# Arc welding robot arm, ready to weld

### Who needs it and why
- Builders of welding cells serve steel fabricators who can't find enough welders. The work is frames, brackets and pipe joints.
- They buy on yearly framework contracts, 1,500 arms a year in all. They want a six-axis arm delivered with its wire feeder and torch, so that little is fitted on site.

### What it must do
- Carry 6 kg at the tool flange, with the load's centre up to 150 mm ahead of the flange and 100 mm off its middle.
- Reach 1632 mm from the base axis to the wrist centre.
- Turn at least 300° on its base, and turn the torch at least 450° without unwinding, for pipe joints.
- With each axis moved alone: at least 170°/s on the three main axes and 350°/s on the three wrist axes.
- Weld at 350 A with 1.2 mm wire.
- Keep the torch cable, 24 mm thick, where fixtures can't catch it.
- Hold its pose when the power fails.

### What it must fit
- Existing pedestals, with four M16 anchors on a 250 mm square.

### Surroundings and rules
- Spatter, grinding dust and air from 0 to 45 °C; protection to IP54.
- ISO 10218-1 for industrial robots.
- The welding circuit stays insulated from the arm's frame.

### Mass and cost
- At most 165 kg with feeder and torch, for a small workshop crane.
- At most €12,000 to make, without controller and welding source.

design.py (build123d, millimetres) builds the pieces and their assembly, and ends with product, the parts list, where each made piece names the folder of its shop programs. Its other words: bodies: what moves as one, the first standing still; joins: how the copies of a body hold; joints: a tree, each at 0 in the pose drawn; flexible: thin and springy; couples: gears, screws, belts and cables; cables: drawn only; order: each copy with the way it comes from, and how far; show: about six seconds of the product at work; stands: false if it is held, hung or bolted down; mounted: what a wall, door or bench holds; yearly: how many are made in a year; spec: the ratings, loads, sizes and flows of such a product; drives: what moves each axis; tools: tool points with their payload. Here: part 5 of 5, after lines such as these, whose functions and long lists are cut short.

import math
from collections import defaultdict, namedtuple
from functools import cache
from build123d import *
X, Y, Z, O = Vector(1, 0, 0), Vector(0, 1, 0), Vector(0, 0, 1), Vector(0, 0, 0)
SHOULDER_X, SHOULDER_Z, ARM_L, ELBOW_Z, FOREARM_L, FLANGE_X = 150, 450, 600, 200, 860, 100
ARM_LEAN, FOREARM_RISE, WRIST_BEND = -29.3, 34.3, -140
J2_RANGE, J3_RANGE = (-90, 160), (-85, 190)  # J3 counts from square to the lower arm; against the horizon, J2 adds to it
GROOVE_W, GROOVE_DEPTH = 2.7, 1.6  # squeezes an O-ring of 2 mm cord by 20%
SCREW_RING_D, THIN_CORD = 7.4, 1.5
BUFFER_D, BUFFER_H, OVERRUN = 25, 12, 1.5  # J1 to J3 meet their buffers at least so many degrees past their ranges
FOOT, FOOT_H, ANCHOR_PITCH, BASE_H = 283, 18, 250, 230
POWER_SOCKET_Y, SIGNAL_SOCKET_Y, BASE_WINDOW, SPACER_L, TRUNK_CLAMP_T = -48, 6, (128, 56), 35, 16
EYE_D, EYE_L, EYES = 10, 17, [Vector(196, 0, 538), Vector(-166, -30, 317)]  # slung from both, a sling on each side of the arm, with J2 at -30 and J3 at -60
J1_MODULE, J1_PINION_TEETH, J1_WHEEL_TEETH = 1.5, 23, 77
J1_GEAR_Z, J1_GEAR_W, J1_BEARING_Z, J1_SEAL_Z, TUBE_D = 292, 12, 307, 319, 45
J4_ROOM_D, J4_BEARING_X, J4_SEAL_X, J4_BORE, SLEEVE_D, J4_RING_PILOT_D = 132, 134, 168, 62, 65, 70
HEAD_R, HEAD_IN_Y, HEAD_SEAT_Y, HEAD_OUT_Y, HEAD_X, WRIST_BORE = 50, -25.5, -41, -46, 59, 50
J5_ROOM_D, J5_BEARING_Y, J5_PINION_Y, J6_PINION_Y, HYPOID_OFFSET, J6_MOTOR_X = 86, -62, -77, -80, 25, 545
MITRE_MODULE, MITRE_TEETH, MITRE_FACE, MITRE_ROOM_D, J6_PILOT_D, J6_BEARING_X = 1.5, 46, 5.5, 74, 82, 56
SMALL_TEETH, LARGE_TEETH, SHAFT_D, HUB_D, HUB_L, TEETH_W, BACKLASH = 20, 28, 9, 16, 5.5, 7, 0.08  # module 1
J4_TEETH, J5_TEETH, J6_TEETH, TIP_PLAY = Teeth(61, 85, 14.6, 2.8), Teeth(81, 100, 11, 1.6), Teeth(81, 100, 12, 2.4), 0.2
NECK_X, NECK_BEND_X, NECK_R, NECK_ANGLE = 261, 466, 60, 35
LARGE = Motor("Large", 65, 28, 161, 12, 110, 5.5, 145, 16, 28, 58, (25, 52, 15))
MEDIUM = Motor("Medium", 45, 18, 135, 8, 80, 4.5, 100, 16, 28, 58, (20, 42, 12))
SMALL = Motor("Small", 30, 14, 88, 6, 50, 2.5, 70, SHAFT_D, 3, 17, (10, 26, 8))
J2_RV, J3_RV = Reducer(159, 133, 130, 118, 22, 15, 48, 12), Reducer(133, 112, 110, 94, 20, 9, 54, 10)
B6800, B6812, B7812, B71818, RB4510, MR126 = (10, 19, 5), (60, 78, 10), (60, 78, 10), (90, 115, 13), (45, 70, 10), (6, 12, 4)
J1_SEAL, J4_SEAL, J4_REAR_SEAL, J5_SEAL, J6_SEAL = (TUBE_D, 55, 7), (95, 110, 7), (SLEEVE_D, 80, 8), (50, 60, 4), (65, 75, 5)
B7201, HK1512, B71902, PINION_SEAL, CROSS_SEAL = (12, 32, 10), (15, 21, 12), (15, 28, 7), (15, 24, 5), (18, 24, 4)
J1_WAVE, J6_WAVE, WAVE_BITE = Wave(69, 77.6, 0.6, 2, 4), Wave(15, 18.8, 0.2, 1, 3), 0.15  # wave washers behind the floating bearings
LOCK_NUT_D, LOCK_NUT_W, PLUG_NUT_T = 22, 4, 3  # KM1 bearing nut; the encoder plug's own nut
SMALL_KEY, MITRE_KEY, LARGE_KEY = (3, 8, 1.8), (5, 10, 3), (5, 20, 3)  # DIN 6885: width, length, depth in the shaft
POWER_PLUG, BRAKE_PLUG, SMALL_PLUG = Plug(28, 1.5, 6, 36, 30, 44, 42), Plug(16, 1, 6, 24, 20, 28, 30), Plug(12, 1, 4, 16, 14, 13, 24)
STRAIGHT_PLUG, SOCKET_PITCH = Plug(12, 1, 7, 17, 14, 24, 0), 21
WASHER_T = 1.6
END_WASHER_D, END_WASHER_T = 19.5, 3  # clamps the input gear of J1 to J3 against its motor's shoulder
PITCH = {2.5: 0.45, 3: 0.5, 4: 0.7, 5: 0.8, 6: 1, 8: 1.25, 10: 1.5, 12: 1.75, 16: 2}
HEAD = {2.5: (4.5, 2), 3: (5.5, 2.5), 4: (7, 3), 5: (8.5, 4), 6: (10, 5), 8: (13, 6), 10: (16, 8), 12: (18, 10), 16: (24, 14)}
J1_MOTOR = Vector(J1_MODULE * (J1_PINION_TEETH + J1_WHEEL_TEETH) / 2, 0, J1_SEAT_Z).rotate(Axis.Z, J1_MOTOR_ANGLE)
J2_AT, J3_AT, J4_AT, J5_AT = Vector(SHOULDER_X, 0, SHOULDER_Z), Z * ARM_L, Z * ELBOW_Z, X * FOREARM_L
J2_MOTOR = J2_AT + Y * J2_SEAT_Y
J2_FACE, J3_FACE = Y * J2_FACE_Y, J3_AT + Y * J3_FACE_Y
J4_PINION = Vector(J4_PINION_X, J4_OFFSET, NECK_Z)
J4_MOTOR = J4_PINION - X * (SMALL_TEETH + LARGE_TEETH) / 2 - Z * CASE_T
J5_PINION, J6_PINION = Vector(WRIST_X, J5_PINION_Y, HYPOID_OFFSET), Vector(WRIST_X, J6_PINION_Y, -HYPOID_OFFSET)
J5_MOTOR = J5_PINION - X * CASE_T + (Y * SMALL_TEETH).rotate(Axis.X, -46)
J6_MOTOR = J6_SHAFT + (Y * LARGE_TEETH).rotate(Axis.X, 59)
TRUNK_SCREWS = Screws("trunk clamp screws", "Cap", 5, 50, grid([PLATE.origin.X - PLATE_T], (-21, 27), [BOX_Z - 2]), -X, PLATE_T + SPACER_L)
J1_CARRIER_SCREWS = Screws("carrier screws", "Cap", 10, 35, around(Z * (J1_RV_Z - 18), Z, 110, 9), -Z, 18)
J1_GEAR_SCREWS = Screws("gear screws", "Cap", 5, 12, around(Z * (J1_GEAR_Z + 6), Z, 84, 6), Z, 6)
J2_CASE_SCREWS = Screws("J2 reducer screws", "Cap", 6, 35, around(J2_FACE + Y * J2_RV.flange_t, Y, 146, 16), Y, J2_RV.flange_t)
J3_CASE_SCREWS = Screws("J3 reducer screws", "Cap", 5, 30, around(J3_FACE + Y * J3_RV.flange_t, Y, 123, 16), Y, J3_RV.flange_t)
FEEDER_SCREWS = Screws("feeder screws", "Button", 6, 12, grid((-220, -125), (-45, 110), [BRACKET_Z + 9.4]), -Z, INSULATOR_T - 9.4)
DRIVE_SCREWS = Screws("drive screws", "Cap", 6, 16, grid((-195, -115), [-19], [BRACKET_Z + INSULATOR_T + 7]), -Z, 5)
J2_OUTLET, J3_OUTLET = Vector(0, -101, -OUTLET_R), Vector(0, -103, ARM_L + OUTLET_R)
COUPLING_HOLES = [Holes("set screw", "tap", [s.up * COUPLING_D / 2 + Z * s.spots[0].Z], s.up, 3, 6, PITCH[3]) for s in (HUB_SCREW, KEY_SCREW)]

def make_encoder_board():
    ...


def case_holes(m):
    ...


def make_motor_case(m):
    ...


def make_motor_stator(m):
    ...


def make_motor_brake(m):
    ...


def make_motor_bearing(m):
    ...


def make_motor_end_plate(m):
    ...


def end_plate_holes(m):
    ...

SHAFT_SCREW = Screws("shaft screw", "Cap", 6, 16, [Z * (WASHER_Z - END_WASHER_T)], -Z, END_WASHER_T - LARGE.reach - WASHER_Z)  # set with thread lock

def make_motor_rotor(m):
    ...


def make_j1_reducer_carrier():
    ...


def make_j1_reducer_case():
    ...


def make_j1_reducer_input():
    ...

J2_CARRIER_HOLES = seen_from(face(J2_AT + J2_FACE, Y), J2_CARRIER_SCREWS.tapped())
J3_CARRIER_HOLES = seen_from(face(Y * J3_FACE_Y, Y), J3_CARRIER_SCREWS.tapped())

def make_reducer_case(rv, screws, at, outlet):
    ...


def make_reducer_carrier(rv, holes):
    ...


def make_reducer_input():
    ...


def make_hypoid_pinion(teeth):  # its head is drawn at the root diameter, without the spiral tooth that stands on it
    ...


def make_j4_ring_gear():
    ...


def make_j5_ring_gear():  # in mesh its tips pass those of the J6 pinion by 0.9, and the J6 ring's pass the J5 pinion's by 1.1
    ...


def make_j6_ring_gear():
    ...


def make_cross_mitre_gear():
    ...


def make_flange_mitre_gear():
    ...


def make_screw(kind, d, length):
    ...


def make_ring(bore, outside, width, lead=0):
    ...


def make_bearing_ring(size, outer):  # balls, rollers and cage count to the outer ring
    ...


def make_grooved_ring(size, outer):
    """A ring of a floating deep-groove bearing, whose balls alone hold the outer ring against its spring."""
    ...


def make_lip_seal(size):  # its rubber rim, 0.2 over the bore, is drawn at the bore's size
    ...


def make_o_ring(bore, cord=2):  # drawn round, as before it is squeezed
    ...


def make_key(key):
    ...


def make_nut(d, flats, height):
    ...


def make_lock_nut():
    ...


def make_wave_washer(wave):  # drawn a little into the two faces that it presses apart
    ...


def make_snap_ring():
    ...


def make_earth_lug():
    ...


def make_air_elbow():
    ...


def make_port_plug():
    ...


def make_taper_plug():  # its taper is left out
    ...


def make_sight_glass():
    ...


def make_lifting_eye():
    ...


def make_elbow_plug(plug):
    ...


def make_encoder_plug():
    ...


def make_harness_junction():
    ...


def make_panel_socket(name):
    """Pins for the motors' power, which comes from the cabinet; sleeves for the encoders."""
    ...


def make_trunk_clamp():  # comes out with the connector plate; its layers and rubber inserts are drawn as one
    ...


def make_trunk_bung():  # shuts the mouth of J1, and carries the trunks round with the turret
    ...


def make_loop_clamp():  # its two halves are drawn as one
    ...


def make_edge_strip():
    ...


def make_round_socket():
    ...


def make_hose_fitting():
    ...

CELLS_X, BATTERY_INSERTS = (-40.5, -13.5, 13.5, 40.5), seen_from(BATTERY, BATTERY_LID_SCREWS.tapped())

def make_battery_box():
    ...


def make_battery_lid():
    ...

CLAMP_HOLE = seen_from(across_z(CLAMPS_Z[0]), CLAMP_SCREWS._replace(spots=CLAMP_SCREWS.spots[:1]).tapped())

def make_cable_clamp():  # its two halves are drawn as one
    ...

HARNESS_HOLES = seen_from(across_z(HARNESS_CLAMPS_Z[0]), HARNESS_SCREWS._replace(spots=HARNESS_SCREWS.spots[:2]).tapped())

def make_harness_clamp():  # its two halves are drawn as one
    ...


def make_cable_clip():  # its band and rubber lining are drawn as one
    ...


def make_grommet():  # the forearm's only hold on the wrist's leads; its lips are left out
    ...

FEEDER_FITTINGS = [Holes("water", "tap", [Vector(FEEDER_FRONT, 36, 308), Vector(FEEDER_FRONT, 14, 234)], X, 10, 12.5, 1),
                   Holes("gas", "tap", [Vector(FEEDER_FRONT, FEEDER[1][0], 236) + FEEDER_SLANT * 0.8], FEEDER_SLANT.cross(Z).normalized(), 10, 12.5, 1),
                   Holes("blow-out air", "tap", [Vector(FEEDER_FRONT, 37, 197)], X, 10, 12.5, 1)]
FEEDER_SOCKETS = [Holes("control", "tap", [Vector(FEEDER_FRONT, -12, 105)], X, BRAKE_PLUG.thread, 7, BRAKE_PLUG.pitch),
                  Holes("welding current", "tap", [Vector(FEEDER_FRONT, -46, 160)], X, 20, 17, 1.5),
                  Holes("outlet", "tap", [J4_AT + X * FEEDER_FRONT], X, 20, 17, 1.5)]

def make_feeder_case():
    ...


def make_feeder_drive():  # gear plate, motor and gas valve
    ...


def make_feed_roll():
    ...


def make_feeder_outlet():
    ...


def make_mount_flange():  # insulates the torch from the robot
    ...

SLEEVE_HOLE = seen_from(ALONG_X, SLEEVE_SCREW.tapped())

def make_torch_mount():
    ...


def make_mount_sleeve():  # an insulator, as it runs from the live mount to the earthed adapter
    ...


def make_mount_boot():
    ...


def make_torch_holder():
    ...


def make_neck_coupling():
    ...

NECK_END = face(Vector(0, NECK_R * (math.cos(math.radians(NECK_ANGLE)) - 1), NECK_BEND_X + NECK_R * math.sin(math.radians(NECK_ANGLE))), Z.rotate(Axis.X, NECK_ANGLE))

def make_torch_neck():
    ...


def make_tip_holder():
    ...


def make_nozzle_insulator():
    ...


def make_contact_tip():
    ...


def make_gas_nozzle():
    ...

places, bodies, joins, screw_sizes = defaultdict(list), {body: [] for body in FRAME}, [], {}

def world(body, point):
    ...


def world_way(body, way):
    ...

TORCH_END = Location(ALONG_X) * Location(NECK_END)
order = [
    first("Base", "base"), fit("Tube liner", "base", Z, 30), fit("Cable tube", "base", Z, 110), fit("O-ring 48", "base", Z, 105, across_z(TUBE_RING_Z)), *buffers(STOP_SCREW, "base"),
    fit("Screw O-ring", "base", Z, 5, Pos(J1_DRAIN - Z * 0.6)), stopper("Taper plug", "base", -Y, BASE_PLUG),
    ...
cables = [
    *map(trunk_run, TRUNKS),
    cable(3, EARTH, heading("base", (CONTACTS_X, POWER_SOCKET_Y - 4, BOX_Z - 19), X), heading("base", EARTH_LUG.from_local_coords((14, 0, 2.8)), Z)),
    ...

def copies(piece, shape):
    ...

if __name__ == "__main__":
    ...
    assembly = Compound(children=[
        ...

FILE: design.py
        *copies("Encoder board", make_encoder_board()),  # Encoder board
        *copies("Large motor case", make_motor_case(LARGE)),  # Large motor case
        *copies("Large motor stator", make_motor_stator(LARGE)),  # Large motor stator
        *copies("Large motor brake", make_motor_brake(LARGE)),  # Large motor brake
        *copies("Large motor end plate", make_motor_end_plate(LARGE)),  # Large motor end plate
        *copies("Large motor bearing", make_motor_bearing(LARGE)),  # Large motor bearing
        *copies("Large motor rotor", make_motor_rotor(LARGE)),  # Large motor rotor
        *copies("Medium motor case", make_motor_case(MEDIUM)),  # Medium motor case
        *copies("Medium motor stator", make_motor_stator(MEDIUM)),  # Medium motor stator
        *copies("Medium motor brake", make_motor_brake(MEDIUM)),  # Medium motor brake
        *copies("Medium motor end plate", make_motor_end_plate(MEDIUM)),  # Medium motor end plate
        *copies("Medium motor bearing", make_motor_bearing(MEDIUM)),  # Medium motor bearing
        *copies("Medium motor rotor", make_motor_rotor(MEDIUM)),  # Medium motor rotor
        *copies("Small motor case", make_motor_case(SMALL)),  # Small motor case
        *copies("Small motor stator", make_motor_stator(SMALL)),  # Small motor stator
        *copies("Small motor brake", make_motor_brake(SMALL)),  # Small motor brake
        *copies("Small motor end plate", make_motor_end_plate(SMALL)),  # Small motor end plate
        *copies("Small motor bearing", make_motor_bearing(SMALL)),  # Small motor bearing
        *copies("Small motor rotor", make_motor_rotor(SMALL)),  # Small motor rotor
        *copies("J1 reducer carrier", make_j1_reducer_carrier()),  # J1 reducer carrier
        *copies("J1 reducer case", make_j1_reducer_case()),  # J1 reducer case
        *copies("J1 reducer input", make_j1_reducer_input()),  # J1 reducer input
        *copies("J2 reducer carrier", make_reducer_carrier(J2_RV, J2_CARRIER_HOLES)),  # J2 reducer carrier

        *copies("J2 reducer case", make_reducer_case(J2_RV, J2_CASE_SCREWS, J2_FACE, J2_OUTLET)),  # J2 reducer case
        *copies("J2 reducer input", make_reducer_input()),  # J2 reducer input
        *copies("J3 reducer carrier", make_reducer_carrier(J3_RV, J3_CARRIER_HOLES)),  # J3 reducer carrier
        *copies("J3 reducer case", make_reducer_case(J3_RV, J3_CASE_SCREWS, J3_FACE, J3_OUTLET)),  # J3 reducer case
        *copies("J3 reducer input", make_reducer_input()),  # J3 reducer input
        *copies("J4 hypoid pinion", make_hypoid_pinion(J4_TEETH)),  # J4 hypoid pinion
        *copies("J4 ring gear", make_j4_ring_gear()),  # J4 ring gear
        *copies("J5 hypoid pinion", make_hypoid_pinion(J5_TEETH)),  # J5 hypoid pinion
        *copies("J5 ring gear", make_j5_ring_gear()),  # J5 ring gear
        *copies("J6 hypoid pinion", make_hypoid_pinion(J6_TEETH)),  # J6 hypoid pinion
        *copies("J6 ring gear", make_j6_ring_gear()),  # J6 ring gear
        *copies("Cross mitre gear", make_cross_mitre_gear()),  # Cross mitre gear
        *copies("Flange mitre gear", make_flange_mitre_gear()),  # Flange mitre gear
        *copies("Bearing 6800 inner", make_grooved_ring(B6800, outer=False)),  # Bearing 6800 inner
        *copies("Bearing 6800 outer", make_grooved_ring(B6800, outer=True)),  # Bearing 6800 outer
        *copies("Bearing 6812 inner", make_grooved_ring(B6812, outer=False)),  # Bearing 6812 inner
        *copies("Bearing 7812 inner", make_bearing_ring(B7812, outer=False)),  # Bearing 7812 inner
        *copies("Bearing 71818 inner", make_bearing_ring(B71818, outer=False)),  # Bearing 71818 inner
        *copies("Bearing RB4510 inner", make_bearing_ring(RB4510, outer=False)),  # Bearing RB4510 inner
        *copies("Bearing 7201 inner", make_bearing_ring(B7201, outer=False)),  # Bearing 7201 inner
        *copies("Bearing 71902 inner", make_bearing_ring(B71902, outer=False)),  # Bearing 71902 inner
        *copies("Bearing MR126 inner", make_bearing_ring(MR126, outer=False)),  # Bearing MR126 inner
        *copies("Bearing 6812 outer", make_grooved_ring(B6812, outer=True)),  # Bearing 6812 outer
        *copies("Bearing 7812 outer", make_bearing_ring(B7812, outer=True)),  # Bearing 7812 outer
        *copies("Bearing 71818 outer", make_bearing_ring(B71818, outer=True)),  # Bearing 71818 outer
        *copies("Bearing RB4510 outer", make_bearing_ring(RB4510, outer=True)),  # Bearing RB4510 outer
        *copies("Bearing 7201 outer", make_bearing_ring(B7201, outer=True)),  # Bearing 7201 outer
        *copies("Bearing 71902 outer", make_bearing_ring(B71902, outer=True)),  # Bearing 71902 outer
        *copies("Bearing MR126 outer", make_bearing_ring(MR126, outer=True)),  # Bearing MR126 outer
        *copies("Needle bearing", make_ring(HK1512[0] + 0.03, HK1512[1], HK1512[2], 0.5)),  # Needle bearing
        *copies("J1 seal", make_lip_seal(J1_SEAL)),  # J1 seal
        *copies("J4 seal", make_lip_seal(J4_SEAL)),  # J4 seal
        *copies("J4 rear seal", make_lip_seal(J4_REAR_SEAL)),  # J4 rear seal
        *copies("J5 seal", make_lip_seal(J5_SEAL)),  # J5 seal
        *copies("J6 seal", make_lip_seal(J6_SEAL)),  # J6 seal
        *copies("Pinion seal", make_lip_seal(PINION_SEAL)),  # Pinion seal
        *copies("Cross seal", make_lip_seal(CROSS_SEAL)),  # Cross seal
        *copies("O-ring 48", make_o_ring(48)),  # O-ring 48
        *copies("O-ring 80", make_o_ring(80)),  # O-ring 80
        *copies("O-ring 86", make_o_ring(86)),  # O-ring 86
        *copies("O-ring 110", make_o_ring(110)),  # O-ring 110
        *copies("O-ring 130", make_o_ring(130)),  # O-ring 130
        *copies("O-ring 132", make_o_ring(132)),  # O-ring 132
        *copies("O-ring 182", make_o_ring(182)),  # O-ring 182
        *copies("Screw O-ring", make_o_ring(SCREW_RING_D, THIN_CORD)),  # Screw O-ring
        *copies("Liner O-ring", make_o_ring(WRIST_BORE - 0.1, THIN_CORD)),  # Liner O-ring
        *copies("Snap ring", make_snap_ring()),  # Snap ring
        *copies("J1 wave washer", make_wave_washer(J1_WAVE)),  # J1 wave washer
        *copies("J6 wave washer", make_wave_washer(J6_WAVE)),  # J6 wave washer
        *copies("Grommet", make_grommet()),  # Grommet
        *copies("Buffer", make_ring(HEAD[12][0] - 0.5, BUFFER_D, BUFFER_H, 0.5)),  # Buffer
        *copies("Dowel 4x10", make_ring(0, 4, 10, 0.4)),  # Dowel 4x10
        *copies("Dowel 3x8", make_ring(0, 3, 8, 0.3)),  # Dowel 3x8
        *copies("Encoder magnet", make_ring(0, 6, 3, 0.2)),  # Encoder magnet
        *copies("Nut M20", make_nut(20, 30, 10)),  # Nut M20
        *copies("Nut M10", make_nut(10, 16, 5)),  # Nut M10
        *copies("Lock nut", make_lock_nut()),  # Lock nut
        *copies("Plug nut", make_nut(STRAIGHT_PLUG.thread, 15, PLUG_NUT_T)),  # Plug nut
        *copies("Key 3x8", make_key(SMALL_KEY)),  # Key 3x8
        *copies("Key 5x10", make_key(MITRE_KEY)),  # Key 5x10
        *copies("Key 5x20", make_key(LARGE_KEY)),  # Key 5x20
        *copies("Washer M6", make_ring(6.4, 18, WASHER_T)),  # Washer M6
        *copies("End washer M6", make_ring(6.4, END_WASHER_D, END_WASHER_T, 0.3)),  # End washer M6
        *copies("Washer M5", make_ring(5.3, 22, WASHER_T)),  # Washer M5
        *copies("Port plug", make_port_plug()),  # Port plug
        *copies("Taper plug", make_taper_plug()),  # Taper plug
        *copies("Sight glass", make_sight_glass()),  # Sight glass
        *copies("Lifting eye", make_lifting_eye()),  # Lifting eye
        *copies("Power plug", make_elbow_plug(POWER_PLUG)),  # Power plug
        *copies("Brake plug", make_elbow_plug(BRAKE_PLUG)),  # Brake plug
        *copies("Encoder plug", make_encoder_plug()),  # Encoder plug
        *copies("Wrist power plug", make_elbow_plug(SMALL_PLUG)),  # Wrist power plug
        *copies("Wrist encoder plug", make_elbow_plug(SMALL_PLUG)),  # Wrist encoder plug
        *copies("Feeder plug", make_elbow_plug(BRAKE_PLUG)),  # Feeder plug
        *copies("Harness junction", make_harness_junction()),  # Harness junction
        *copies("Power socket", make_panel_socket("Power socket")),  # Power socket
        *copies("Signal socket", make_panel_socket("Signal socket")),  # Signal socket
        *copies("Tool socket", make_round_socket()),  # Tool socket
        *copies("Welding plug", make_round_socket()),  # Welding plug
        *copies("Air fitting", make_hose_fitting()),  # Air fitting
        *copies("Air elbow", make_air_elbow()),  # Air elbow
        *copies("Earth lug", make_earth_lug()),  # Earth lug
        *copies("Hose coupling", make_hose_fitting()),  # Hose coupling
        *copies("Battery box", make_battery_box()),  # Battery box
        *copies("Battery lid", make_battery_lid()),  # Battery lid
        *copies("Cell", make_ring(0, 26.2, 50, 1)),  # Cell
        *copies("Cable clamp", make_cable_clamp()),  # Cable clamp
        *copies("Harness clamp", make_harness_clamp()),  # Harness clamp
        *copies("Loop clamp", make_loop_clamp()),  # Loop clamp
        *copies("Trunk clamp", make_trunk_clamp()),  # Trunk clamp
        *copies("Clamp spacer", make_ring(5.3, 10, SPACER_L, 0.3)),  # Clamp spacer
        *copies("Trunk bung", make_trunk_bung()),  # Trunk bung
        *copies("Edge strip", make_edge_strip()),  # Edge strip
        *copies("Cable clip", make_cable_clip()),  # Cable clip
        *copies("Feeder case", make_feeder_case()),  # Feeder case
        *copies("Feeder drive", make_feeder_drive()),  # Feeder drive
        *copies("Feed roll", make_feed_roll()),  # Feed roll
        *copies("Feeder outlet", make_feeder_outlet()),  # Feeder outlet
        *copies("Torch mount", make_torch_mount()),  # Torch mount
        *copies("Mount flange", make_mount_flange()),  # Mount flange
        *copies("Mount sleeve", make_mount_sleeve()),  # Mount sleeve
        *copies("Mount boot", make_mount_boot()),  # Mount boot
        *copies("Torch holder", make_torch_holder()),  # Torch holder
        *copies("Neck coupling", make_neck_coupling()),  # Neck coupling
        *copies("Torch neck", make_torch_neck()),  # Torch neck
        *copies("Tip holder", make_tip_holder()),  # Tip holder
        *copies("Nozzle insulator", make_nozzle_insulator()),  # Nozzle insulator
        *copies("Contact tip", make_contact_tip()),  # Contact tip
        *copies("Gas nozzle", make_gas_nozzle()),  # Gas nozzle
        *copies("Button screw M3x10", make_screw("Button", 3, 10)),  # Button screw M3x10
        *copies("Button screw M4x8", make_screw("Button", 4, 8)),  # Button screw M4x8
        *copies("Button screw M6x12", make_screw("Button", 6, 12)),  # Button screw M6x12
        *copies("Cap screw M2.5x10", make_screw("Cap", 2.5, 10)),  # Cap screw M2.5x10
        *copies("Cap screw M3x8", make_screw("Cap", 3, 8)),  # Cap screw M3x8
        *copies("Cap screw M3x16", make_screw("Cap", 3, 16)),  # Cap screw M3x16
        *copies("Cap screw M4x8", make_screw("Cap", 4, 8)),  # Cap screw M4x8
        *copies("Cap screw M4x10", make_screw("Cap", 4, 10)),  # Cap screw M4x10
        *copies("Cap screw M4x12", make_screw("Cap", 4, 12)),  # Cap screw M4x12
        *copies("Cap screw M4x16", make_screw("Cap", 4, 16)),  # Cap screw M4x16
        *copies("Cap screw M4x30", make_screw("Cap", 4, 30)),  # Cap screw M4x30
        *copies("Cap screw M5x12", make_screw("Cap", 5, 12)),  # Cap screw M5x12
        *copies("Cap screw M5x20", make_screw("Cap", 5, 20)),  # Cap screw M5x20
        *copies("Cap screw M5x30", make_screw("Cap", 5, 30)),  # Cap screw M5x30
        *copies("Cap screw M5x35", make_screw("Cap", 5, 35)),  # Cap screw M5x35
        *copies("Cap screw M5x45", make_screw("Cap", 5, 45)),  # Cap screw M5x45
        *copies("Cap screw M5x50", make_screw("Cap", 5, 50)),  # Cap screw M5x50
        *copies("Cap screw M5x60", make_screw("Cap", 5, 60)),  # Cap screw M5x60
        *copies("Cap screw M5x65", make_screw("Cap", 5, 65)),  # Cap screw M5x65
        *copies("Cap screw M6x12", make_screw("Cap", 6, 12)),  # Cap screw M6x12
        *copies("Cap screw M6x16", make_screw("Cap", 6, 16)),  # Cap screw M6x16
        *copies("Cap screw M6x20", make_screw("Cap", 6, 20)),  # Cap screw M6x20
        *copies("Cap screw M6x25", make_screw("Cap", 6, 25)),  # Cap screw M6x25
        *copies("Cap screw M6x35", make_screw("Cap", 6, 35)),  # Cap screw M6x35
        *copies("Cap screw M8x20", make_screw("Cap", 8, 20)),  # Cap screw M8x20
        *copies("Cap screw M8x25", make_screw("Cap", 8, 25)),  # Cap screw M8x25
        *copies("Cap screw M8x45", make_screw("Cap", 8, 45)),  # Cap screw M8x45
        *copies("Cap screw M10x30", make_screw("Cap", 10, 30)),  # Cap screw M10x30
        *copies("Cap screw M10x35", make_screw("Cap", 10, 35)),  # Cap screw M10x35
        *copies("Cap screw M12x25", make_screw("Cap", 12, 25)),  # Cap screw M12x25
        *copies("Set screw M3x3", make_screw("Set", 3, 3)),  # Set screw M3x3
        *copies("Sunk screw M3x12", make_screw("Sunk", 3, 12)),  # Sunk screw M3x12
        *copies("Sunk screw M4x16", make_screw("Sunk", 4, 16)),  # Sunk screw M4x16
    ])


def female(*sets):
    return [{"male": False, "d": h.d, "pitch": h.pitch, "from": list(p), "to": list(p - h.up * h.depth)} for h in sets for p in h.spots]


def thread(male, d, pitch, z0, z1):
    return [{"male": male, "d": d, "pitch": pitch, "from": [0, 0, z0], "to": [0, 0, z1]}]


def made(material, finish, *names):
    return {name: {"folder": name.lower().replace(" ", "_"), "material": material, "finish": finish} for name in names}


def bought(name, material, finish, grams, threads=()):
    return {"bought": name, "material": material, "finish": finish, "grams": grams, **({"threads": list(threads)} if threads else {})}


def motor_pieces(m, name, case, stator, brake, plate, rotor, bearings):
    return {
        f"{m.name} motor case": bought(name, "aluminium", BLACK, case, female(*case_holes(m))),
        f"{m.name} motor stator": bought(name, "steel", "copper", stator),
        f"{m.name} motor brake": bought(name, "steel", "zinc steel", brake),
        f"{m.name} motor end plate": bought(name, "aluminium", "#c8201c paint", plate, female(*end_plate_holes(m))),
        f"{m.name} motor bearing": bought(name, "steel", "steel", bearings),
        f"{m.name} motor rotor": bought(name, "steel", "steel", rotor, [] if m is SMALL else female(SHAFT_SCREW.tapped())),
    }


def hinge(name, on, moves, at, axis, span=None):
    return {"name": name, "type": "hinge", "on": on, "moves": moves, "at": world(on, at), "axis": world_way(on, axis), **({"range": span} if span else {})}


def couple(follows, drive, ratio, follower, driver, unit=False):
    return {"follows": follows, "drive": drive, "ratio": ratio, "between": [follower, driver], **({"unit": True} if unit else {})}


YELLOW, GREY, BLACK = "#e6c317 paint", "#55565a paint", "#151515 paint"
J1_REDUCER, J2_REDUCER, J3_REDUCER = "hollow cycloidal reducer RV-50C, 32.54:1", "cycloidal reducer DA25, 119:1", "cycloidal reducer RV-25N, 137:1"
J4_HYPOID, J5_HYPOID, J6_HYPOID = (f"high-ratio hypoid reducer set {ratio}:1, hardened and lapped" for ratio in (53, 75, 50))
FEEDER_UNIT, MOUNT_UNIT, BATTERY_UNIT = "robot wire feeder 42 V 4 A, four rolls, with gas valve", "torch mount for hollow wrists with collision switch 24 V", "battery case for 4 C cells, 6 V"
STANDARDS = {"Cap": "ISO4762", "Button": "ISO7380", "Sunk": "ISO10642", "Set": "ISO4026"}
PINION_THREAD = thread(True, B7201[0], 1, 1, -LOCK_NUT_W)
ELBOW_ANGLE = ARM_LEAN + FOREARM_RISE

product = {
    "name": "Six-axis arc welding robot, 6 kg, 1632 mm",
    "yearly": 1500,
    "pieces": {
        **made("cast iron", GREY, "Base"),
        **made("aluminium A356", YELLOW, "Turret", "Lower arm", "Elbow housing", "Forearm", "Hood", "Wrist housing", "Wrist head"),  # treated to T6 before machining
        **made("aluminium 6061-T6", YELLOW, "J4 gear case", "Wrist gear case", "J4 cover", "Wrist cover"),
        **made("aluminium 6061-T6", "aluminium", "J6 gear case", "J6 case lid", "Torch adapter"),
        **made("case-hardening steel 16MnCr5", "steel", "Centre gear", "J1 pinion", "Small spur gear", "Large spur gear"),
        **made("steel C45", "steel", "Cable tube", "J4 sleeve", "J4 bearing cup", "Drive shaft", "Inner spacer", "J6 gear shaft"),
        **made("alloy steel 42CrMo4", "steel", "J4 spindle", "Cross shaft"),
        **made("alloy steel 42CrMo4", YELLOW, "J5 hub"),
        **made("alloy steel 42CrMo4", "blackened steel", "J6 housing", "Tool flange"),
        **made("mild steel S235", GREY, "Connector box", "Connector plate"),
        **made("mild steel S235", "blackened steel", "Pinion retainer", "J4 retainer", "J5 retainer"),
        **made("mild steel S235", BLACK, "Feeder bracket", "Cable rail"),
        **made("mild steel S235", YELLOW, "Cable guard"),
        **made("structural steel S355", YELLOW, "Stop dog"),
        **made("steel DC01", YELLOW, "Arm cover", "Elbow cover", "Elbow cover side", "Motor cover", "Cable canopy"),
        **made("acetal (POM)", "black plastic", "Tube liner", "Guide tube", "Lead liner", "Wrist liner"),
        **made("phenolic laminate", "#3a2420 plastic", "Insulating plate"),
        **made("PBT-GF30", "#c8201c plastic", "Encoder cap"),
        **made("FR4", "green plastic", "Encoder board"),
        **motor_pieces(LARGE, "AC servo motor 130 mm, 200 V 2.5 kW, 8 N m, 4000 rpm, brake 90 V, with oil seal", 2100, 3700, 1300, 500, 1700, 130),
        **motor_pieces(MEDIUM, "AC servo motor 90 mm, 200 V 750 W, 2 N m, 5000 rpm, brake 90 V, with oil seal", 850, 1400, 550, 200, 650, 70),
        **motor_pieces(SMALL, "AC servo motor 60 mm, 200 V 400 W, 1 N m, 5000 rpm, brake 90 V, serial encoder, with oil seal", 260, 520, 220, 130, 210, 20),
        "J1 reducer carrier": bought(J1_REDUCER, "steel", "steel", 8100, female(J1_CARRIER_SCREWS.tapped())),
        "J1 reducer case": bought(J1_REDUCER, "steel", BLACK, 5900),
        "J1 reducer input": bought(J1_REDUCER, "steel", "steel", 550, female(J1_GEAR_SCREWS.tapped(12))),
        "J2 reducer carrier": bought(J2_REDUCER, "steel", "steel", 4100, female(*J2_CARRIER_HOLES)),
        "J2 reducer case": bought(J2_REDUCER, "steel", BLACK, 2100),
        "J2 reducer input": bought(J2_REDUCER, "steel", "steel", 110),
        "J3 reducer carrier": bought(J3_REDUCER, "steel", "steel", 2250, female(*J3_CARRIER_HOLES)),
        "J3 reducer case": bought(J3_REDUCER, "steel", BLACK, 1450),
        "J3 reducer input": bought(J3_REDUCER, "steel", "steel", 110),
        "J4 hypoid pinion": bought(J4_HYPOID, "steel", "steel", 105, PINION_THREAD), "J4 ring gear": bought(J4_HYPOID, "steel", "steel", 830),
        "J5 hypoid pinion": bought(J5_HYPOID, "steel", "steel", 120, PINION_THREAD), "J5 ring gear": bought(J5_HYPOID, "steel", "steel", 220),
        "J6 hypoid pinion": bought(J6_HYPOID, "steel", "steel", 120, PINION_THREAD), "J6 ring gear": bought(J6_HYPOID, "steel", "steel", 320),
        "Cross mitre gear": bought("mitre gear module 1.5, 46 teeth, hardened and lapped, bore 17 with two keyways", "steel", "steel", 170),
        "Flange mitre gear": bought("mitre gear module 1.5, 46 teeth, hardened and lapped, ring hub", "steel", "steel", 200),
        **{f"Bearing 6800 {ring}": {"bought": "BEARING 6800"} for ring in ("inner", "outer")},
        **{f"Bearing {size} {ring}": bought(name, "steel", "steel", round(grams * share, 1)) for ring, share in (("inner", 0.35), ("outer", 0.65)) for size, name, grams in (
            ("6812", "ball bearing 6812, 60x78x10", 105), ("7812", "angular contact bearing 7812, 60x78x10", 105), ("71818", "angular contact bearing 71818, 90x115x13", 280),
            ("RB4510", "crossed roller bearing RB4510, 45x70x10", 150), ("7201", "sealed angular contact bearing 7201 B, 12x32x10", 37),
            ("71902", "angular contact bearing 71902 AC, 15x28x7", 15), ("MR126", "ball bearing MR126, 6x12x4", 2))},
        "Needle bearing": bought("drawn cup needle bearing HK1512, 15x21x12", "steel", "steel", 11),
        **{piece: bought("rotary lip seal {}x{}x{} NBR".format(*size), "rubber NBR", "black rubber", round(size[0] * size[2] / 25)) for piece, size in (
            ("J1 seal", J1_SEAL), ("J4 seal", J4_SEAL), ("J4 rear seal", J4_REAR_SEAL), ("J5 seal", J5_SEAL), ("J6 seal", J6_SEAL),
            ("Pinion seal", PINION_SEAL), ("Cross seal", CROSS_SEAL))},
        **{f"O-ring {bore}": {"bought": f"ORING {bore - 2 * GROOVE_DEPTH:g}x2", "material": "rubber NBR"} for bore in (48, 80, 86, 110, 130, 132, 182)},
        "Screw O-ring": {"bought": "ORING 5x1.5", "material": "rubber NBR"}, "Liner O-ring": {"bought": "ORING 47.5x1.5", "material": "rubber NBR"},
        "Snap ring": {**bought("snap ring for shafts SW 50", "spring steel", "blackened steel", 4), "flexible": True},
        "J1 wave washer": {**bought("bearing preload wave washer for a 78 bore, 4 high free, 200 N at 2", "spring steel", "blackened steel", 5), "flexible": True},
        "J6 wave washer": {**bought("bearing preload wave washer for a 19 bore, 1.8 high free, 20 N at 1", "spring steel", "blackened steel", 0.2), "flexible": True},
        "Coupling": bought("single-disc servo coupling 20x20, keyed bores 9, 2 N m, 1 degree, 10000 rpm", "aluminium", "aluminium", 14, female(*COUPLING_HOLES)),
        "Grommet": bought("sealing grommet 20x40, moulded over the loom's four wrist leads", "rubber NBR", "black rubber", 5), "Buffer": bought("polyurethane buffer sleeve 18x25x12", "TPU", "black rubber", 3.5),
        **{name: {"bought": f"{STANDARDS[kind]} M{d}x{length}", "finish": "blackened steel"} for name, (kind, d, length) in screw_sizes.items()},
        "Dowel 4x10": {"bought": "ISO2338 4x10"}, "Dowel 3x8": {"bought": "ISO2338 3x8"},
        "Encoder magnet": {"bought": "MAGNET 6x3"},  # the magnet has its poles across the diameter
        "Nut M20": {"bought": "ISO4035 M20x1.5"}, "Nut M10": {"bought": "ISO4035 M10x1"},
        "Lock nut": bought("bearing lock nut KM1, M12x1", "steel", "steel", 7, thread(False, B7201[0], 1, 0, LOCK_NUT_W)),
        "Plug nut": bought("connector lock nut M12x1", "brass", "chrome", 2, thread(False, STRAIGHT_PLUG.thread, STRAIGHT_PLUG.pitch, 0, PLUG_NUT_T)),
        **{f"Key {w}x{length}": bought(f"parallel key DIN 6885 A {w}x{w}x{length}", "steel", "steel", grams)
           for (w, length, _), grams in ((SMALL_KEY, 0.5), (MITRE_KEY, 1.8), (LARGE_KEY, 3.7))},
        "Washer M6": bought("large washer ISO 7093 6.4x18x1.6", "steel", "steel", 2.8), "Washer M5": bought("hardened end washer 5.3x22x1.6", "steel", "steel", 4.5),
        "End washer M6": bought("hardened end washer 6.4x19.5x3", "steel", "steel", 6.2),
        "Port plug": bought("screw plug DIN 908 M10x1 with seal", "steel", "blackened steel", 6, thread(True, 10, 1, 0, -8)),
        "Taper plug": bought("taper plug DIN 906 M8x1", "steel", "blackened steel", 2.5, thread(True, 8, 1, 0, -8)),
        "Sight glass": bought("oil sight glass M16x1.5", "aluminium", "#4a3a28 plastic", 6, thread(True, 16, 1.5, 0, -6)),
        "Lifting eye": bought("lifting eye bolt DIN 580 M10, 230 kg", "steel", "zinc steel", 105, thread(True, EYE_D, PITCH[EYE_D], 0, -EYE_L)),
        **{piece: bought(name, "plastic", "black plastic", grams, thread(True, plug.thread, plug.pitch, 0, -plug.stub)) for piece, name, plug, grams in (
            ("Power plug", "keyed angle connector, size 18, 4 poles, 500 V 46 A", POWER_PLUG, 110), ("Brake plug", "keyed angle connector, 3 poles, 250 V 5 A", BRAKE_PLUG, 35),
            ("Encoder plug", "keyed connector M12, 6 poles, 30 V 2 A", STRAIGHT_PLUG, 14), ("Wrist power plug", "angle connector M12, M-coded, 5 poles and earth, 630 V 8 A", SMALL_PLUG, 14),
            ("Wrist encoder plug", "angle connector M12, A-coded, 8 poles, 30 V 2 A", SMALL_PLUG, 14), ("Feeder plug", "keyed angle connector, 14 poles, 60 V 5 A", BRAKE_PLUG, 35))},
        "Harness junction": bought("harness breakout, moulded over its leads with a strain relief at each, 500 V 40 A", "plastic", "black plastic", 110),
        "Power socket": bought("keyed heavy-duty panel socket, 33 wide, 400 V, 7 pins of 40 A and 25 of 16 A", "aluminium", "#9a9c9e paint", 120),
        "Signal socket": bought("keyed shielded panel socket, 23 wide, 50 V, 27 sleeve contacts of 5 A", "aluminium", "#9a9c9e paint", 80),
        "Tool socket": bought("keyed round panel socket M20, 24 poles, 60 V 5 A, with cap", "plastic", "#e4dcd8 plastic", 25, thread(True, 20, 1.5, 0, -16)),
        "Welding plug": bought("welding cable connector 50 mm2, 400 A", "brass", "black plastic", 90, thread(True, 20, 1.5, 0, -16)),
        "Air fitting": bought("bulkhead push-in fitting M10x1", "brass", "chrome", 24, thread(True, 10, 1, 0, -12)),
        "Air elbow": bought("push-in elbow M10x1 for 6 mm hose", "brass", "chrome", 14, thread(False, 10, 1, -7, -12.5)),
        "Earth lug": bought("toothed ring terminal M5 for the 2.5 mm2 earth wire", "copper", "zinc steel", 2),
        "Hose coupling": bought("quick hose coupling M10x1", "brass", "brass", 24, thread(True, 10, 1, 0, -12)),
        "Battery box": bought(BATTERY_UNIT, "plastic", "black plastic", 90, female(*BATTERY_INSERTS)), "Battery lid": bought(BATTERY_UNIT, "plastic", "black plastic", 25),
        "Cell": bought("alkaline C cell LR14 1.5 V", "steel", "zinc steel", 68),
        "Cable clamp": bought("split cable clamp block 24 mm", "plastic", "black plastic", 35, female(*CLAMP_HOLE)),
        "Harness clamp": bought("split twin cable clamp block 20 mm", "aluminium", "aluminium", 28, female(*HARNESS_HOLES)),
        "Loop clamp": bought("split twin cable clamp block 20 mm with flared mouths", "plastic", "black plastic", 45),
        "Trunk clamp": bought("split strain-relief clamp block with rubber inserts for thirteen leads", "plastic", "black plastic", 105, female(TRUNK_SCREWS.tapped())),
        "Clamp spacer": bought("spacer sleeve 5.3x10x35", "steel", "zinc steel", 15),
        "Trunk bung": bought("sealing grommet 46 mm, moulded over the loom's twelve trunks", "rubber NBR", "black rubber", 18),
        "Edge strip": bought("clip-on edge protection strip for 2 mm sheet, 60 long", "rubber EPDM", "black rubber", 3),
        "Cable clip": bought("rubber-lined cable clip 24 mm, 15 wide", "steel", "zinc steel", 18),
        "Feeder case": bought(FEEDER_UNIT, "aluminium", BLACK, 3600, female(FEEDER_SCREWS.tapped(), *FEEDER_FITTINGS, *FEEDER_SOCKETS)),
        "Feeder drive": bought(FEEDER_UNIT, "aluminium", "aluminium", 3000, female(DRIVE_SCREWS.tapped())), "Feed roll": bought(FEEDER_UNIT, "steel", "steel", 58),
        "Feeder outlet": bought(FEEDER_UNIT, "brass", "brass", 140, thread(True, 20, 1.5, 0, -16)),
        "Mount flange": bought(MOUNT_UNIT, "phenolic laminate", "#3a2420 plastic", 70), "Torch mount": bought(MOUNT_UNIT, "aluminium", "aluminium", 475, female(*SLEEVE_HOLE)),
        "Mount sleeve": bought(MOUNT_UNIT, "phenolic laminate", "#a89c94 plastic", 40), "Mount boot": bought(MOUNT_UNIT, "plastic", "black rubber", 120),
        "Torch holder": bought(MOUNT_UNIT, "aluminium", "aluminium", 140),
        "Neck coupling": bought(MOUNT_UNIT, "brass", "black plastic", 180, thread(False, 16, 1, NECK_X, NECK_X - 22)),
        "Torch neck": bought("insulated torch neck 35 degrees, 350 A", "copper", "black plastic", 420, thread(True, 16, 1, NECK_X, NECK_X - 20) + [
            {"male": True, "d": 14, "pitch": 1, "from": list(NECK_END.offset(6).origin), "to": list(NECK_END.offset(18).origin)}]),
        "Tip holder": bought("tip holder with gas diffuser", "brass", "copper", 60, thread(False, 14, 1, 6, 19) + thread(False, 6, 1, 44, 35) + thread(True, 14, 1, 25, 34)),

        "Nozzle insulator": bought("heat-resistant insulating bush for the gas nozzle", "phenolic laminate", "#d8cfc4 plastic", 3, thread(False, 14, 1, 25, 37) + thread(True, 18, 1, 28, 37)),
        "Contact tip": bought("contact tip M6 for 1.2 mm wire", "copper", "copper", 9, thread(True, 6, 1, 44, 38)),
        "Gas nozzle": bought("conical gas nozzle 14 mm", "copper", "steel", 42, thread(False, 18, 1, 28, 39)),
    },
    "bodies": bodies,
    "joins": joins,
    "joints": [  # the ranges are the controller's, which also forbids the poses where torch or forearm would meet base, turret or cables
        hinge("J1", "base", "turret", Z * BASE_H, Z, [-170, 170]),
        hinge("J2", "turret", "lower arm", J2_AT + J2_FACE, Y, [a - ARM_LEAN for a in J2_RANGE]),
        hinge("J3", "lower arm", "elbow", J3_FACE, -Y, [a - ELBOW_ANGLE for a in J3_RANGE]),
        hinge("J4", "elbow", "forearm", J4_AT + X * J4_BEARING_X, X, [-190, 190]),
        hinge("J5", "forearm", "wrist", J5_AT + Y * J5_BEARING_Y, -Y, [-140 - WRIST_BEND, 140 - WRIST_BEND]),
        hinge("J6", "wrist", "flange", X * J6_BEARING_X, X, [-270, 270]),
        hinge("J1 centre gear", "turret", "J1 centre gear", Z * J1_BEARING_Z, Z),
        hinge("J1 rotor", "turret", "J1 rotor", J1_MOTOR, Z),
        hinge("J2 rotor", "turret", "J2 rotor", J2_MOTOR, Y),
        hinge("J3 rotor", "elbow", "J3 rotor", O, Y),
        hinge("J4 pinion", "elbow", "J4 pinion", J4_PINION, Z),
        hinge("J4 rotor", "elbow", "J4 rotor", J4_MOTOR, Z),
        hinge("J5 pinion", "forearm", "J5 pinion", J5_PINION, X),
        hinge("J5 rotor", "forearm", "J5 rotor", J5_MOTOR, X),
        hinge("cross shaft", "wrist", "cross shaft", Y * HEAD_OUT_Y, -Y),
        hinge("J6 pinion", "forearm", "J6 pinion", J6_PINION, X),
        hinge("J6 rotor", "forearm", "J6 rotor", J6_MOTOR, X),
    ],
    "couples": [  # a hypoid "unit" is a matched, bare pinion and ring gear that run in the robot's own bearings
        couple("J1 centre gear", "J1", -32.54, "J1 reducer input-1", "J1 reducer carrier-1", True),
        couple("J1 rotor", "J1 centre gear", -J1_WHEEL_TEETH / J1_PINION_TEETH, "J1 pinion-1", "Centre gear-1"),
        couple("J2 rotor", "J2", 120, "J2 reducer input-1", "J2 reducer case-1", True),
        couple("J3 rotor", "J3", -136, "J3 reducer input-1", "J3 reducer carrier-1", True),
        couple("J4 pinion", "J4", 53, "J4 hypoid pinion-1", "J4 ring gear-1", True),
        couple("J4 rotor", "J4 pinion", -LARGE_TEETH / SMALL_TEETH, "Small spur gear-1", "Large spur gear-1"),
        couple("J5 pinion", "J5", 75, "J5 hypoid pinion-1", "J5 ring gear-1", True),
        couple("J5 rotor", "J5 pinion", -1, "Small spur gear-3", "Small spur gear-2"),
        couple("cross shaft", "J6", -1, "Cross mitre gear-1", "Flange mitre gear-1"),
        couple("J6 pinion", "cross shaft", 50, "J6 hypoid pinion-1", "J6 ring gear-1", True),  # it also turns 50 times with J5, which only the drive's "with" says
        couple("J6 rotor", "J6 pinion", -1, "Large spur gear-2", "Large spur gear-3"),
    ],
    "drives": [  # each rating is the lesser of what the motor gives through its gearing and what that gearing bears; those of J4 to J6 are estimates
        {"joint": "J1", "by": ["Large motor stator-1", "Large motor rotor-1"], "rated": 490, "peak": 1225, "speed": 210, "brake": True},
        {"joint": "J2", "by": ["Large motor stator-2", "Large motor rotor-2"], "rated": 567, "peak": 1417, "speed": 190, "brake": True},
        {"joint": "J3", "by": ["Medium motor stator-1", "Medium motor rotor-1"], "rated": 215, "peak": 612, "speed": 210, "brake": True},
        {"joint": "J4", "by": ["Small motor stator-1", "Small motor rotor-1"], "rated": 44, "peak": 110, "speed": 400, "brake": True},
        {"joint": "J5", "by": ["Small motor stator-3", "Small motor rotor-3"], "rated": 35, "peak": 70, "speed": 400, "brake": True},
        {"joint": "J6", "by": ["Small motor stator-2", "Small motor rotor-2"], "rated": 12, "peak": 24, "speed": 600, "brake": True, "with": "J5"},
    ],
    "tools": [{"on": "Tool flange-1", "at": world("flange", X * FLANGE_X), "payload_kg": 6}],
    "cables": cables,
    "order": order,
    "show": [
        {"move": {"J1": -35, "J2": 50, "J3": -10, "J4": 30, "J5": 85, "J6": -60}, "seconds": 1.5},
        {"move": {"J1": 35, "J2": 50, "J3": -10, "J4": -30, "J5": 85, "J6": 60}, "seconds": 2.5, "steady": True},
        {"move": {"J1": 20, "J2": 30, "J3": 0, "J4": 90, "J5": 150, "J6": 180}, "seconds": 1.2},
        {"move": {"J1": 0, "J2": 0, "J3": 0, "J4": 0, "J5": 0, "J6": 0}, "seconds": 1.3},
    ],
    "stands": False,
    "mounted": ["Base-1"],
    "spec": {
        "grams": 147000,
        "ip": 54,
        "flows": [{"of": "shielding gas", "bar": 0.2, "in": world("flange", X * NECK_X), "out": world("flange", (TORCH_END * Pos(0, 0, 30)).position), "bore": 3}],
    },
}
